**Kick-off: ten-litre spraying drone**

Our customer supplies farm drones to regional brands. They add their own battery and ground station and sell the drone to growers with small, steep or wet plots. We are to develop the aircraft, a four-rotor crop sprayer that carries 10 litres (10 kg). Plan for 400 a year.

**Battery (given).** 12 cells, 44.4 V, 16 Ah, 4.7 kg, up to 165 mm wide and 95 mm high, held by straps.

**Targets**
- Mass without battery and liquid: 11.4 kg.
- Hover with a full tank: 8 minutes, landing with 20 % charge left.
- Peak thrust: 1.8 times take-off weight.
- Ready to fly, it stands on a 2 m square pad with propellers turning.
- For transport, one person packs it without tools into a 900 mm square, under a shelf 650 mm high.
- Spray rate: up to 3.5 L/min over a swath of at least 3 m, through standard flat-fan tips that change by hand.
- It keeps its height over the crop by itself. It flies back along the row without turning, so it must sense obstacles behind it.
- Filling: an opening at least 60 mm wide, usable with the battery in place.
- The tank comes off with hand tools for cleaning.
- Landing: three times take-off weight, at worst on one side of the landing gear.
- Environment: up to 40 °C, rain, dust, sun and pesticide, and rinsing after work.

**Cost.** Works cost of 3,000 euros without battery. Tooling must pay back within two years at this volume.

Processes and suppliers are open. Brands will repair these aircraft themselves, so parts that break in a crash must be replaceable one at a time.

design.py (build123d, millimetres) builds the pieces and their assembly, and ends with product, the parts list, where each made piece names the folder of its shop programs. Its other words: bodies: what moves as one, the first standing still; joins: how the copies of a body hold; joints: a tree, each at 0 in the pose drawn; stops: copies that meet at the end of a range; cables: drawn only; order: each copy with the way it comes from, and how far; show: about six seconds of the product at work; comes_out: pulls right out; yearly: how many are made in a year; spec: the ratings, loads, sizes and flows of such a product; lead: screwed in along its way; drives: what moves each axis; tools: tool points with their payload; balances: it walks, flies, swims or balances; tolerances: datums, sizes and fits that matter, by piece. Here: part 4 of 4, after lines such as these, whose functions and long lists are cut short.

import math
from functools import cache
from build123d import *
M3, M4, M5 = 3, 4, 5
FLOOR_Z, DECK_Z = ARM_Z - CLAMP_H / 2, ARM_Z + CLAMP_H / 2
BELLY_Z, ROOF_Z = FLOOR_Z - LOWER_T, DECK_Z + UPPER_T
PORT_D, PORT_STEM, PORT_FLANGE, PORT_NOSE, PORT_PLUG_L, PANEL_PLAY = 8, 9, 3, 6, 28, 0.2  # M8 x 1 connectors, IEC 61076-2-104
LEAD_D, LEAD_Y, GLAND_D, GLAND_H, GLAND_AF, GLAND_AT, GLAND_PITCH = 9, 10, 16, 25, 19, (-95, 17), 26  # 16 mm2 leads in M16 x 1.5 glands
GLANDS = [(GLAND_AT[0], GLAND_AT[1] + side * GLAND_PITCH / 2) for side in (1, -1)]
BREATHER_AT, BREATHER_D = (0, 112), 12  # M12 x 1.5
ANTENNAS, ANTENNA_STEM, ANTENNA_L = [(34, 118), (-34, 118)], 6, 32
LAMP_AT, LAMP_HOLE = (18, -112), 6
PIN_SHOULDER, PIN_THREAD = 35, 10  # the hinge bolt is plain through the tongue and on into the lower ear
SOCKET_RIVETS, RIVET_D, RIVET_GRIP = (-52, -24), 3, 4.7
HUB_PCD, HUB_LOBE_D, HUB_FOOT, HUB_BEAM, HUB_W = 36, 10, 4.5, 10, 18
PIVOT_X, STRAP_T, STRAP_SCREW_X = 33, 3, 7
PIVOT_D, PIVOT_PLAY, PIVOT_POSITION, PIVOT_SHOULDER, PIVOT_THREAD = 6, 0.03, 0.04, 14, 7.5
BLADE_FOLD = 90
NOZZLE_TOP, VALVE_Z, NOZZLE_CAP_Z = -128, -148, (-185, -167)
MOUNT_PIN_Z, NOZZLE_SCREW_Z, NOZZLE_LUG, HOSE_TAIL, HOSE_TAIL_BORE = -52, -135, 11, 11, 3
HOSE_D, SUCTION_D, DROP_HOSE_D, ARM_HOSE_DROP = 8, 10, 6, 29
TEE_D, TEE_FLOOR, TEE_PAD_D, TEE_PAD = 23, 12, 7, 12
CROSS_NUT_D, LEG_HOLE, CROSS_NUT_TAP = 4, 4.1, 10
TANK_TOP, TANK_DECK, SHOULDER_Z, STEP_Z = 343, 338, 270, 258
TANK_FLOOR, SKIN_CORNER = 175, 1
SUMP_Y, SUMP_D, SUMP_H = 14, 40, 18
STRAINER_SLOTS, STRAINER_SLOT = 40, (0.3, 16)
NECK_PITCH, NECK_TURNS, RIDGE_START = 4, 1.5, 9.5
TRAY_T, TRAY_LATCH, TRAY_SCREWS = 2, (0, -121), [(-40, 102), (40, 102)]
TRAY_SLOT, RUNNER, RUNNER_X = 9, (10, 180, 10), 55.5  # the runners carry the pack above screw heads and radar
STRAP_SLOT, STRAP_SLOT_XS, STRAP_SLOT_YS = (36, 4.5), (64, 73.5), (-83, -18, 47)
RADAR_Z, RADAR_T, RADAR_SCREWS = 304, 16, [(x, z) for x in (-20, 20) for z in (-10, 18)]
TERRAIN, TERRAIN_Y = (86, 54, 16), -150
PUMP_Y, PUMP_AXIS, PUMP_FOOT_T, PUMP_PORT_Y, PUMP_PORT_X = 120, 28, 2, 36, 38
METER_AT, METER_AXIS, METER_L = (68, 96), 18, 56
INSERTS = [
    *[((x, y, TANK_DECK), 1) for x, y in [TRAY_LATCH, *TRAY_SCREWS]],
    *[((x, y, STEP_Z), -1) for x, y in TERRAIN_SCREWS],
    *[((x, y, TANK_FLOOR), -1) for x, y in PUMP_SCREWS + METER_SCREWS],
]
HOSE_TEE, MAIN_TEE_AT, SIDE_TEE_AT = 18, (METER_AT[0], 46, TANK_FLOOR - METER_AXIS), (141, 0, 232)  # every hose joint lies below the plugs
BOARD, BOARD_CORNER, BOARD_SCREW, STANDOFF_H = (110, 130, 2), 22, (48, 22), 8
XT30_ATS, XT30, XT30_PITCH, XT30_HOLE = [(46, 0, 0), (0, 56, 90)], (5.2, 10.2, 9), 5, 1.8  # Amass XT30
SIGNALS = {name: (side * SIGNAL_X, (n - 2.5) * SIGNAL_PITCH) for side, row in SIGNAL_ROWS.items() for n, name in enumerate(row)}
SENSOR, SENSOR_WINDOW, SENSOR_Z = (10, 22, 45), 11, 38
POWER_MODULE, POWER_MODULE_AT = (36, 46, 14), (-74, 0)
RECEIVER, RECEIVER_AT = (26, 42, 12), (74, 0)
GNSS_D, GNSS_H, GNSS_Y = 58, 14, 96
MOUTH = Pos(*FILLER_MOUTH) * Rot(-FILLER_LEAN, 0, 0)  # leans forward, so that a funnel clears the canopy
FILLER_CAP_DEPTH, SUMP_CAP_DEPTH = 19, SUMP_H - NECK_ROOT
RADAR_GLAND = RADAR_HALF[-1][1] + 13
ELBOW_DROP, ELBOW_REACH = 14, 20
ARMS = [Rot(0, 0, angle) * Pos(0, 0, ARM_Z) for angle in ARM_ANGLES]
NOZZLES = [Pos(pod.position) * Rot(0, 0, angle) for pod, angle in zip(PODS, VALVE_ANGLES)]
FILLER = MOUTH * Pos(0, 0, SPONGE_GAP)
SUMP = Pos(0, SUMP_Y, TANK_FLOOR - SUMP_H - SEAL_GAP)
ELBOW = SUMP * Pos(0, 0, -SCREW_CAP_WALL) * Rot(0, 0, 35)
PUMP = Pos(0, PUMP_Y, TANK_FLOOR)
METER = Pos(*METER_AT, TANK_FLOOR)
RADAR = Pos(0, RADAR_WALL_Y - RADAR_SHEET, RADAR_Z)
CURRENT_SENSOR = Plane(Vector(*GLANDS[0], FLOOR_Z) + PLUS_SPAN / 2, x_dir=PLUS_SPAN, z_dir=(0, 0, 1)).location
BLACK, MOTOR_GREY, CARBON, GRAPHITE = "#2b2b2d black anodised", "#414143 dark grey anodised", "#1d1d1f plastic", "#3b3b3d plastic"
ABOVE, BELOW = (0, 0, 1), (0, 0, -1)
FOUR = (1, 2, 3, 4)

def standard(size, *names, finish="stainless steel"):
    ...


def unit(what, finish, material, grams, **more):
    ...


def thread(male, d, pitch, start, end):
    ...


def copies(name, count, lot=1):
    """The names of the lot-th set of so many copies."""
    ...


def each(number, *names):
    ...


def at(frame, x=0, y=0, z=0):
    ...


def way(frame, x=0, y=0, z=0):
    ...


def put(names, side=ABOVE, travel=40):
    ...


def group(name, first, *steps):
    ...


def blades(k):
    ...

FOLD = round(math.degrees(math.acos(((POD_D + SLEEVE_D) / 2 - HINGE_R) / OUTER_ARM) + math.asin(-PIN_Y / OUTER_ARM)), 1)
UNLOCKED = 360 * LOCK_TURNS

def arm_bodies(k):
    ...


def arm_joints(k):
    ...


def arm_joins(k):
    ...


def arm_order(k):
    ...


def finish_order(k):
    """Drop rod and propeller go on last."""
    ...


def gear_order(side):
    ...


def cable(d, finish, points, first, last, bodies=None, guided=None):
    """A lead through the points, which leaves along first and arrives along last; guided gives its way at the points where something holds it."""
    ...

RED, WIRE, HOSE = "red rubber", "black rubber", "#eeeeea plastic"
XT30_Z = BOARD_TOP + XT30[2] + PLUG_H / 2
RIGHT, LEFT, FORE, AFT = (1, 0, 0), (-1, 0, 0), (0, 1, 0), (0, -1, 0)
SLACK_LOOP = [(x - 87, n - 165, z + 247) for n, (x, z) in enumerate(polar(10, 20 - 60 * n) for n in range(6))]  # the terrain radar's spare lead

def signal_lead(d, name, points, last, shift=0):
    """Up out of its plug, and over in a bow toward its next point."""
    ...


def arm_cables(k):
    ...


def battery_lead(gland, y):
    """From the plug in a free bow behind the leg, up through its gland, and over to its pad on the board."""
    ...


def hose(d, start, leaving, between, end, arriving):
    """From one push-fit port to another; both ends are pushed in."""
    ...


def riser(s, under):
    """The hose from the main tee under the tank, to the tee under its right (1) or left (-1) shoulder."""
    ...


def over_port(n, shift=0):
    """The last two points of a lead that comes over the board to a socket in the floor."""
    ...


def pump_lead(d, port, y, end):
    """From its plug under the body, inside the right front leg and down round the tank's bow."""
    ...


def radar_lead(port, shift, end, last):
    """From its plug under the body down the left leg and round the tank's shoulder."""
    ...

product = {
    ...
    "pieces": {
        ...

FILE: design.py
        # Pump, flow meter and radars have 3, 4 and 5 pins, so that no plug fits a wrong supply; the pins are left undrawn
        "Tank socket": unit("sealed keyed panel socket M8 x 1, 60 V 4 A", "nickel", "brass C360", 5,
                            threads=[thread(True, PORT_D, 1, (0, 0, PORT_STEM), (0, 0, 0)), thread(True, PORT_D, 1, (0, 0, -PORT_FLANGE - PORT_NOSE), (0, 0, -PORT_FLANGE))]),
        "Tank plug": unit("sealed keyed cable plug M8 x 1, 60 V 4 A", CARBON, "PA6", 4, threads=[thread(False, PORT_D, 1, (0, 0, -PORT_FLANGE), (0, 0, -PORT_FLANGE - PORT_NOSE - 1))]),
        "Antenna": unit("2.4 GHz stub antenna, sealed stud M6 x 0.75", CARBON, "ABS", 4, threads=[thread(True, ANTENNA_STEM, 0.75, (0, 0, PORT_STEM), (0, 0, 0))]),
        "Breather": unit("membrane vent M12 x 1.5, IP67", CARBON, "PA6", 2, threads=[thread(True, BREATHER_D, 1.5, (0, 0, PORT_STEM), (0, 0, 0))]),

        "Breather nut": unit("gland locknut M12 x 1.5", "black plastic", "PA6", 0.5, threads=[thread(False, BREATHER_D, 1.5, (0, 0, 0), (0, 0, 5))]),
        "Motor socket": unit("XT60 board socket 60 A", "yellow plastic", "PA6", 4),
        "Motor plug": unit("XT60 angled plug 60 A", "yellow plastic", "PA6", 5),
        "Auxiliary socket": unit("XT30 board socket 15 A", "yellow plastic", "PA6", 1),
        "Auxiliary plug": unit("XT30 angled plug 15 A", "yellow plastic", "PA6", 2),
        "Phase grommet": unit("rubber grommet 12, for three leads", "black rubber", "rubber EPDM", 0.6),
        "Hinge liner": unit("rubber sleeve grommet 27 x 22 x 25", "black rubber", "rubber EPDM", 5),
        "Tube seal": unit("split membrane grommet 27, for a 10 cable", "black rubber", "rubber EPDM", 2),  # its slit is drawn shut
        "Gland nut": unit("gland locknut M16 x 1.5", "black plastic", "PA6", 0.7, threads=[thread(False, GLAND_D, 1.5, (0, 0, 0), (0, 0, 5))]),
        "Cross nut": unit("sleeve nut M3, shank 4 x 24", "blackened stainless steel", "stainless steel 304", 2.2,
                          threads=[thread(False, M3, 0.5, (0, 0, -2 * TEE_PAD), (0, 0, CROSS_NUT_TAP - 2 * TEE_PAD))]),
        "Canopy screw": unit("sealing socket cap screw M3 x 12", "blackened stainless steel", "stainless steel 304", 1, threads=[thread(True, M3, 0.5, (0, 0, 0), (0, 0, -12))]),
        **dict.fromkeys(("Rail pin", "Tab pin", "Mount pin"), unit("coiled spring pin ISO 8750 4 x 18", "stainless steel", "stainless steel 304", 1.1)),
        "Leg pin": unit("coiled spring pin ISO 8750 4 x 22", "blackened stainless steel", "stainless steel 304", 1.3),
        "Friction washer": unit("nylon washer 8.2 x 15 x 1.2", "black plastic", "PA6", 0.2),
        "Thrust washer": unit("nylon washer 5.3 x 18 x 1", "black plastic", "PA6", 0.3),
        "Fold spring": unit("disc spring 15 x 5.2 x 0.7, free height 1.25", "stainless steel", "stainless spring steel 301", 0.9, flexible=True),
        "Preload spring": unit("bearing wave spring washer 12.2 x 15.8 x 0.2, free height 1.5", "stainless steel", "stainless spring steel 301", 0.2),
        "Pivot washer": unit("wave spring washer 6.4 x 12 x 0.2, free height 1.1, 100 N/mm", "stainless steel", "stainless spring steel 301", 0.15),
        "Pivot screw": unit("button-head shoulder screw 6 x 14, M5, class 12.9, zinc flake", "zinc steel", "alloy steel 42CrMo4", 5.5,
                            threads=[thread(True, M5, 0.8, (0, 0, -PIVOT_SHOULDER), (0, 0, -PIVOT_SHOULDER - PIVOT_THREAD))]),
        "Hinge bolt": unit("button-head shoulder screw 5 x 35, M5 x 10, class A4-80", "stainless steel", "stainless steel 316", 8,
                           threads=[thread(True, M5, 0.8, (0, 0, -PIN_SHOULDER), (0, 0, -PIN_SHOULDER - PIN_THREAD))]),
        "Blade bush": unit("plain bush ISO 4379 6 x 8 x 8", "bronze", "phosphor bronze", 1.5),
        "Tube rivet": unit("countersunk blind rivet 3 x 7", "stainless steel", "stainless steel 304", 0.4, set=True),
        "Lug sleeve": unit("spacer sleeve 8 x 5.3 x 18", "stainless steel", "stainless steel 304", 4),
        "Cable bush": unit("split sleeve grommet 19 x 21, for a 10 cable", "black rubber", "rubber EPDM", 3.6),  # its slit is drawn shut
        "Hose clip": unit("self-adhesive hose clip 8", "white plastic", "PA6", 1),
        "Standoff": unit("hexagon spacer M3 x 8", "stainless steel", "stainless steel 304", 1.2, threads=[thread(False, M3, 0.5, (0, 0, 0), (0, 0, STANDOFF_H))]),
        "Ring screw": unit("D-ring thumb screw M4 x 8", "blackened stainless steel", "stainless steel 304", 5, threads=[thread(True, M4, 0.7, (0, 0, 0), (0, 0, -8))]),
        **dict.fromkeys(("Shaft retainer", "Lug washer"), unit("large washer ISO 7093 M5", "stainless steel", "stainless steel 304", 1.5)),
        **standard("BEARING 6901", "Bearing inner ring", "Bearing outer ring"),
        **standard("ORING 39.6x1.5", "Sleeve O-ring", finish="black rubber"),
        **standard(f"RIVET {RIVET_D}x{RIVET_GRIP}", "Hinge rivet", finish="aluminium"),
        **standard("ISO7380 M3x6", "Standoff screw", "Board screw"),
        **standard("ISO7380 M3x6", "Nozzle screw", finish="blackened stainless steel"),
        **standard("ISO7380 M3x8", "Deck screw", "Cover screw", "Lamp screw", "Radar screw"),
        **standard("ISO7380 M3x8", "Strap screw", "Cross bolt", finish="blackened stainless steel"),
        **standard("ISO7380 M3x10", "Floor screw", "Clocking screw", "Mount screw"),
        **standard("ISO7380 M3x12", "Shell screw"),
        **standard("ISO7380 M4x6", "Keel screw"),
        **standard("ISO7380 M4x8", "Pump screw", "Plate screw"),
        **standard("ISO7380 M4x10", "Leg screw"),
        **standard("ISO7380 M4x12", "Heel screw", "Terrain screw"),
        **standard("ISO7380 M5x10", "Shaft screw"),
        **standard("ISO7380 M5x35", "Tab screw"),
        **standard("ISO4762 M3x10", "Post screw"),
        **standard("ISO4762 M3x12", "Saddle screw", finish="blackened stainless steel"),
        **standard("ISO4762 M4x12", "Hub screw"),
        **standard("ISO4762 M3x35", "Pinch screw"),
        **standard("ISO10642 M3x10", "Bracket screw"),
        **standard("GLAND M16", "Lead gland", finish="black plastic"),
        **standard("ISO7040 M5", "Hinge nut", "Lug nut"),
        **standard("ISO4035 M8x1", "Socket nut"),
        **standard("ISO4035 M6x0.75", "Antenna nut"),
        **standard("ISO2338 4x8", "Clamp dowel"),
        **standard("ISO2338 3x8", "Stator pin"),
        **standard("ISO7089 M5", "Tab washer"),
        **standard("ISO7089 M5", "Hinge washer", finish="brass"),
        **standard("ISO2338 4x40", "Strap pin", finish="blackened stainless steel"),
        **standard("INSERT M4x8", "Tank insert", finish="brass"),
    },
    "bodies": {
        "frame": ["Lower plate-1"],
        **{name: members for k in FOUR for name, members in arm_bodies(k).items()},
        "pump rotor": ["Pump rotor-1"],
        "filler cap": each(1, "Filler cap", "Filler seal", "Vent valve"),
    },
    "joins": [
        *[join for k in FOUR for join in arm_joins(k)],
        *[[f"Skid cushion-{n}", f"Skid-{(n + 1) // 2}", "press"] for n in FOUR],
        *[[pin, f"{rail}-{side}", "press"] for side in (1, 2) for rail, pins in (
            ("Side rail", copies("Rail pin", 2, 2 * side - 1)), ("Tank rail", copies("Rail pin", 2, 2 * side) + copies("Tab pin", 2, side))) for pin in pins],
        *[[name, "Tank-1", "press"] for name in copies("Tank insert", len(INSERTS))],  # melted in; their knurl, 0.4 over the pocket, is left undrawn
        *[join for n in (1, 2) for join in (
            [f"Auxiliary socket-{n}", "Distribution board-1", "solder"],
            [f"Auxiliary plug-{n}", f"Auxiliary socket-{n}", "press"])],  # sprung contacts, pulled by hand
        *[[plug, "Flight controller-1", "press"] for plug in copies("Signal plug", len(SIGNALS))],  # sprung contacts and a latch
        ["Side shell-1", "Lower plate-1", "glue"],  # a bead of sealant round the plate's edge
        *[[*each(1, a, b), "glue"] for a, b in [  # adhesive tape
            ("Damping pad", "Distribution board"), ("Flight controller", "Damping pad"), ("Power module", "Upper plate"), ("Radio receiver", "Upper plate"),
            ("Status lamp", "Lower plate"), ("Current sensor", "Lower plate"), ("Satellite receiver", "Upper plate"), ("Canopy gasket", "Side shell"), ("Canopy gasket", "Upper plate")]],
        *[[runner, "Battery plate-1", "glue"] for runner in copies("Battery runner", 2)],
        ["Filler neck-1", "Tank-1", "weld"], ["Vent valve-1", "Filler cap-1", "snap"],
        # The hose tees and reducers hang on the hoses that their collets grip, the battery plug on its soldered leads
    ],
    "joints": [
        *[joint for k in FOUR for joint in arm_joints(k)],
        {"name": "pump", "type": "hinge", "on": "frame", "moves": "pump rotor", "at": at(PUMP, 0, -26, -PUMP_AXIS), "axis": FORE},
        {"name": "filler", "type": "screw", "on": "frame", "moves": "filler cap", "at": at(FILLER), "axis": way(FILLER, z=1), "pitch": NECK_PITCH, "range": [0, 1080], "comes_out": True},
    ],
    "stops": [
        *[{"joint": f"fold {k}", "at": 0, "between": each(k, "Outer hinge", "Inner hinge")} for k in FOUR],
        *[{"joint": f"fold {k}", "at": FOLD, "between": [f"Pod housing-{k}", f"Lock sleeve-{FOUR[k - 2]}"]} for k in FOUR],
        *[{"joint": f"lock {k}", "at": 0, "between": each(k, "Lock sleeve", "Inner hinge")} for k in FOUR],
        *[{"joint": f"blade {k}{tag}", "at": end, "between": [blade, f"Propeller hub-{k}"]} for k in FOUR for tag, blade in zip("ab", blades(k)) for end in (-BLADE_FOLD, BLADE_FOLD)],
    ],
    "drives": [
        # 120 rpm/V gives 0.08 N m/A. A loaded hover takes 68 N a rotor: 3150 rpm, 2.4 N m, 30 A in the windings, which bear 35 A for good.
        # The controllers limit at 63 A, 5 N m: 4570 rpm and 143 N in still air, 2.1 times the weight, and up to 4700 rpm in a climb.
        # That takes 39.2 V of back EMF and 2.7 V in 0.042 ohm of winding and controller: 41.9 V of the rail's 44.4.
        *[{"joint": f"rotor {k}", "by": each(k, "Stator", "Rotor magnets"), "rated": 2.8, "peak": 5, "speed": 28200, "brake": False} for k in FOUR],
        {"joint": "pump", "by": each(1, "Pump", "Pump rotor"), "rated": 0.15, "peak": 0.3, "speed": 18000, "brake": False},
    ],
    "tools": [
        {"on": "Tank-1", "at": [0, 33, SHOULDER_Z], "payload_kg": 10},  # the liquid
        {"on": "Battery plate-1", "at": [0, STRAP_SLOT_YS[1], TANK_DECK + TRAY_T + RUNNER[2]], "payload_kg": 4.7},  # the battery, which balances it
    ],
    # 44.4 V, 82 A hovering and up to 252 A for seconds: 12-cell 16 Ah pack (not fitted) > 250 A battery plug > two 16 mm2 silicone leads,
    #   the plus through the current sensor > distribution board, to be laid out for 252 A.
    #   The pack must carry its own protection board, thermistor and main fuse: the motor rail has no fuse on board.
    #   Each rotor, 59 A at peak and up to 63 A once the pack sags: XT60 > 12 AWG pair in the arm's harness > 80 A speed controller > phase plug > three leads > stator. No brake and no encoder.
    #   Pump, 1.5 A: 4 A fuse > XT30 > tank socket and plug > three-core lead with its throttle. Power module, 0.5 A: 3 A fuse > XT30 > two-core lead.
    # 5 V 3 A and 12 V 1 A: power module > flight controller > a signal plug and multi-core lead each to the radio and satellite receivers, status lamp
    #   and current sensor, and by the tank sockets to flow meter and both radars; throttle leads to the four speed controllers and the pump.
    #   Each pod lamp hangs on its speed controller. Two coaxial leads join the radio receiver to its antennas under the body.
    # Stop: the radio disarms the speed controllers; pulling the battery plug cuts all drives.
    # Liquid: strainer > elbow > pump > flow meter > three tees > 8 mm arm hoses > reducers > 6 mm hoses in the drop tubes > barbs with union nuts > nozzles.
    "cables": [
        battery_lead(GLANDS[0], LEAD_Y), battery_lead(GLANDS[1], -LEAD_Y),
        *[lead for k in FOUR for lead in arm_cables(k)],
        cable(3, RED, [(0, XT30_ATS[1][1] + XT30[0] / 2, XT30_Z), (-13, 70, XT30_Z + 3), (-29, 59, 506), (-46, 46, ROOF_Z + 6), at(Pos(*POWER_MODULE_AT, ROOF_Z), 0, POWER_MODULE[1] / 2, 7)], FORE, AFT),
        cable(4, WIRE, [(XT30_ATS[0][0] + XT30[0] / 2, 0, XT30_Z), *over_port(3, -1)], RIGHT, BELOW),
        signal_lead(3, "power", [at(Pos(*POWER_MODULE_AT, ROOF_Z), POWER_MODULE[0] / 2, -5, 7)], LEFT),
        signal_lead(2.5, "radio", [at(Pos(*RECEIVER_AT, ROOF_Z), -RECEIVER[0] / 2, 14, 6)], RIGHT),
        signal_lead(3, "satellite", [(0, 44, ROOF_Z + 2), (0, GNSS_Y - GNSS_D / 2, ROOF_Z + 5)], FORE),
        signal_lead(2, "current", [(-44, 20, 508), at(CURRENT_SENSOR, SENSOR[0] / 2, 8.5, SENSOR_Z + 3)], way(CURRENT_SENSOR, -1)),
        signal_lead(2, "lamp", [(33, -36, 497), (6, -66, 497), (16, -100, 485), (*LAMP_AT, FLOOR_Z + 3), (*LAMP_AT, BELLY_Z)], BELOW),
        signal_lead(2, "pump", over_port(3, 2.2), BELOW), signal_lead(2, "meter", over_port(2), BELOW),
        signal_lead(3, "radars", over_port(0), BELOW, -2), signal_lead(3, "radars", over_port(1), BELOW, 2),
        *[cable(1.2, WIRE, [at(Pos(*RECEIVER_AT, ROOF_Z), x / 8, RECEIVER[1] / 2, 6), (46 + x / 8, 44, ROOF_Z + 5), (18 + x / 8, 66, 505), (0.6 * x, y - 16, 492), (x, y, BELLY_Z + PORT_STEM)], FORE, BELOW)
          for x, y in ANTENNAS],
        radar_lead(0, -2, [(-71, -185, 260), (-48, -203, 276), (-42, -206, 315), (-33, -202, 345), (-11, -198, 359), at(RADAR, 0, -RADAR_T / 2, RADAR_GLAND)], BELOW),
        radar_lead(1, 2, [*SLACK_LOOP, (-TERRAIN[0] / 2, TERRAIN_Y, 247)], RIGHT),
        pump_lead(4.5, 3, 4, [(88, PUMP_Y - 4, 145), (56, PUMP_Y - 4, 141), (22, PUMP_Y - 4, 143)]),
        pump_lead(3, 2, -2, [(METER_AT[0] + 15, METER_AT[1], TANK_FLOOR - METER_AXIS)]),
        hose(SUCTION_D, at(ELBOW, -ELBOW_REACH, 0, -ELBOW_DROP), way(ELBOW, -1), [(-45, -4, 138), (-69, 10, 138), (-80, 38, 139), (-82, 74, 142), (-80, 110, 144), (-68, 141, 146)],
             at(PUMP, -PUMP_PORT_X, PUMP_PORT_Y, -PUMP_AXIS), RIGHT),
        hose(HOSE_D, at(PUMP, PUMP_PORT_X, PUMP_PORT_Y, -PUMP_AXIS), RIGHT, [], at(METER, 0, METER_L / 2, -METER_AXIS), AFT),
        hose(HOSE_D, at(METER, 0, -METER_L / 2, -METER_AXIS), AFT, [], at(Pos(*MAIN_TEE_AT), y=HOSE_TEE), AFT),
        riser(1, []), riser(-1, [(x, *MAIN_TEE_AT[1:]) for x in (-40, -84)]),
    ],
    "order": [  # leads and hoses are threaded as the pieces round them go in
        {"put": ["Lower plate-1"]},
        *[group(f"clamp {k}", f"Root clamp-{k}", put(copies("Clamp dowel", 4, k)[::2], BELOW), put(copies("Clamp dowel", 4, k)[1::2])) for k in FOUR],
        *[put(f"@clamp {k}") for k in FOUR], put(copies("Floor screw", 16), BELOW),
        put(copies("Shell bracket", 4)), put(copies("Bracket screw", 4), BELOW),
        put("Side shell-1", BELOW, 70), put(copies("Shell bracket", 4, 2), travel=60), put(copies("Shell screw", 4), BELOW),
        put(["Breather-1", *copies("Tank socket", 4), *copies("Antenna", 2), *copies("Lead gland", 2)], BELOW),
        put(["Breather nut-1", *copies("Socket nut", 4), *copies("Antenna nut", 2), *copies("Gland nut", 2)], travel=60),
        put(copies("Leg socket", 4), BELOW), put(copies("Leg screw", 4) + copies("Heel screw", 8), travel=60),
        *[put(f"Arm collar-{k}", way(ARMS[k - 1], 1)) for k in FOUR],
        put(copies("Standoff", 4), travel=60), put(copies("Standoff screw", 4), BELOW),
        group("board", "Distribution board-1", put(copies("Motor socket", 4) + copies("Auxiliary socket", 2)), put("Damping pad-1"), put("Flight controller-1")),
        put("@board", travel=60), put(copies("Board screw", 4), travel=60),
        put("Current sensor-1", travel=60), put("Status lamp-1", BELOW),
        *[step for k in FOUR for step in arm_order(k)],
        put(copies("Motor plug", 4) + copies("Auxiliary plug", 2)),
        put("Upper plate-1"), put(copies("Clocking screw", 8)), put(copies("Deck screw", 8)), put(copies("Pinch screw", 8)),
        put(each(1, "Satellite receiver", "Power module", "Radio receiver")), put(copies("Signal plug", len(SIGNALS))),
        *gear_order(1), *gear_order(2),
        group("outlet", "Outlet cap-1", put("Outlet elbow-1", BELOW), put("Strainer-1"), put("Outlet seal-1")),
        group("lid", "Filler cap-1", put("Vent valve-1"), put("Filler seal-1", BELOW)),
        group("radars", "Radar bracket-1", put("Obstacle radar-1", AFT), put(copies("Radar screw", 4), FORE)),
        group("sprayer", "Tank-1", put("Filler neck-1", way(MOUTH, z=1)),
              *[put([f"Tank insert-{n}" for n, (_, looks) in enumerate(INSERTS, 1) if looks == side[2]], side) for side in (ABOVE, BELOW)],
              {**put("@outlet", BELOW), "lead": NECK_PITCH, "at": at(SUMP)}, put(each(1, "Pump", "Pump rotor"), BELOW), put("Flow meter-1", BELOW), put(copies("Pump screw", 6), BELOW, 70),
              put("@radars", AFT, 80), put("Terrain radar-1", BELOW), put(copies("Terrain screw", 4), BELOW),
              put("Battery plate-1"), put(["Ring screw-1", *copies("Plate screw", 2)]), put(copies("Battery runner", 2)), put(copies("Lug sleeve", 4)),
              {**put("@lid", way(FILLER, z=1)), "lead": NECK_PITCH, "at": at(FILLER)}),
        put("@sprayer", BELOW, 420),
        *[{"put": copies(name, 2, side), "path": [[0, 0, 40], [x, 0, 0]]} for side, x in ((1, 90), (2, -90)) for name in ("Tab washer", "Tab screw")],
        put(copies("Lug washer", 4), BELOW, 140), put(copies("Lug nut", 4), BELOW, 140), put(copies("Tank plug", 4), BELOW, 20),
        put("Hose tee-1", BELOW, 200), put("Hose tee-2", RIGHT, 80), put("Hose tee-3", LEFT, 80), put("Battery plug-1", LEFT, 60),
        *[step for k in FOUR for step in finish_order(k)],
        put("Canopy gasket-1"), put("Canopy-1", travel=60), put(copies("Canopy screw", 8), travel=50),
    ],
    "show": [
        {"move": {**{f"rotor {k}": 2880 for k in FOUR}, "pump": 2160}, "seconds": 3, "steady": True},
        {"move": {**{f"lock {k}": UNLOCKED for k in FOUR}, **{f"blade {k}a": BLADE_FOLD for k in FOUR}, **{f"blade {k}b": -BLADE_FOLD for k in FOUR}}, "seconds": 1.2},
        {"move": {f"fold {k}": 120 for k in FOUR}, "seconds": 1.8},
    ],
    "tolerances": {  # each piece gets both its pivots in one set-up on the mill, so that any strap fits any hub
        "Propeller hub": {"features": [{"at": [x, 0, HUB_BEAM / 2], "d": M5, "position": PIVOT_POSITION} for x in (-PIVOT_X, PIVOT_X)]},
        "Hub strap": {"features": [{"at": [x, 0, STRAP_T / 2], "size": "H7", "position": PIVOT_POSITION} for x in (-PIVOT_X, PIVOT_X)]},
    },
    "spec": {
        "grams": 11400,
        "size": [None, None, 560],
        "volts": 44.4,
        "flows": [
            {"of": "water", "bar": 0, "in": at(FILLER, z=-FILLER_CAP_DEPTH), "out": at(ELBOW, 2 - ELBOW_REACH, 0, -ELBOW_DROP), "bore": STRAINER_SLOT[0]},  # through the strainer's slots
            {"of": "water", "bar": 4.8, "in": at(NOZZLES[0], z=NOZZLE_TOP + HOSE_TAIL - 2), "out": at(NOZZLES[0], z=NOZZLE_CAP_Z[0]), "bore": 1},
        ],
        "loads": [
            *[{"on": f"Propeller hub-{k}", "newtons": 150, "way": ABOVE} for k in FOUR],  # peak thrust
            {"on": "Tank-1", "newtons": 330, "way": BELOW, "at": [0, SUMP_Y, TANK_DECK]},  # liquid and battery at peak thrust
        ],
    },
}
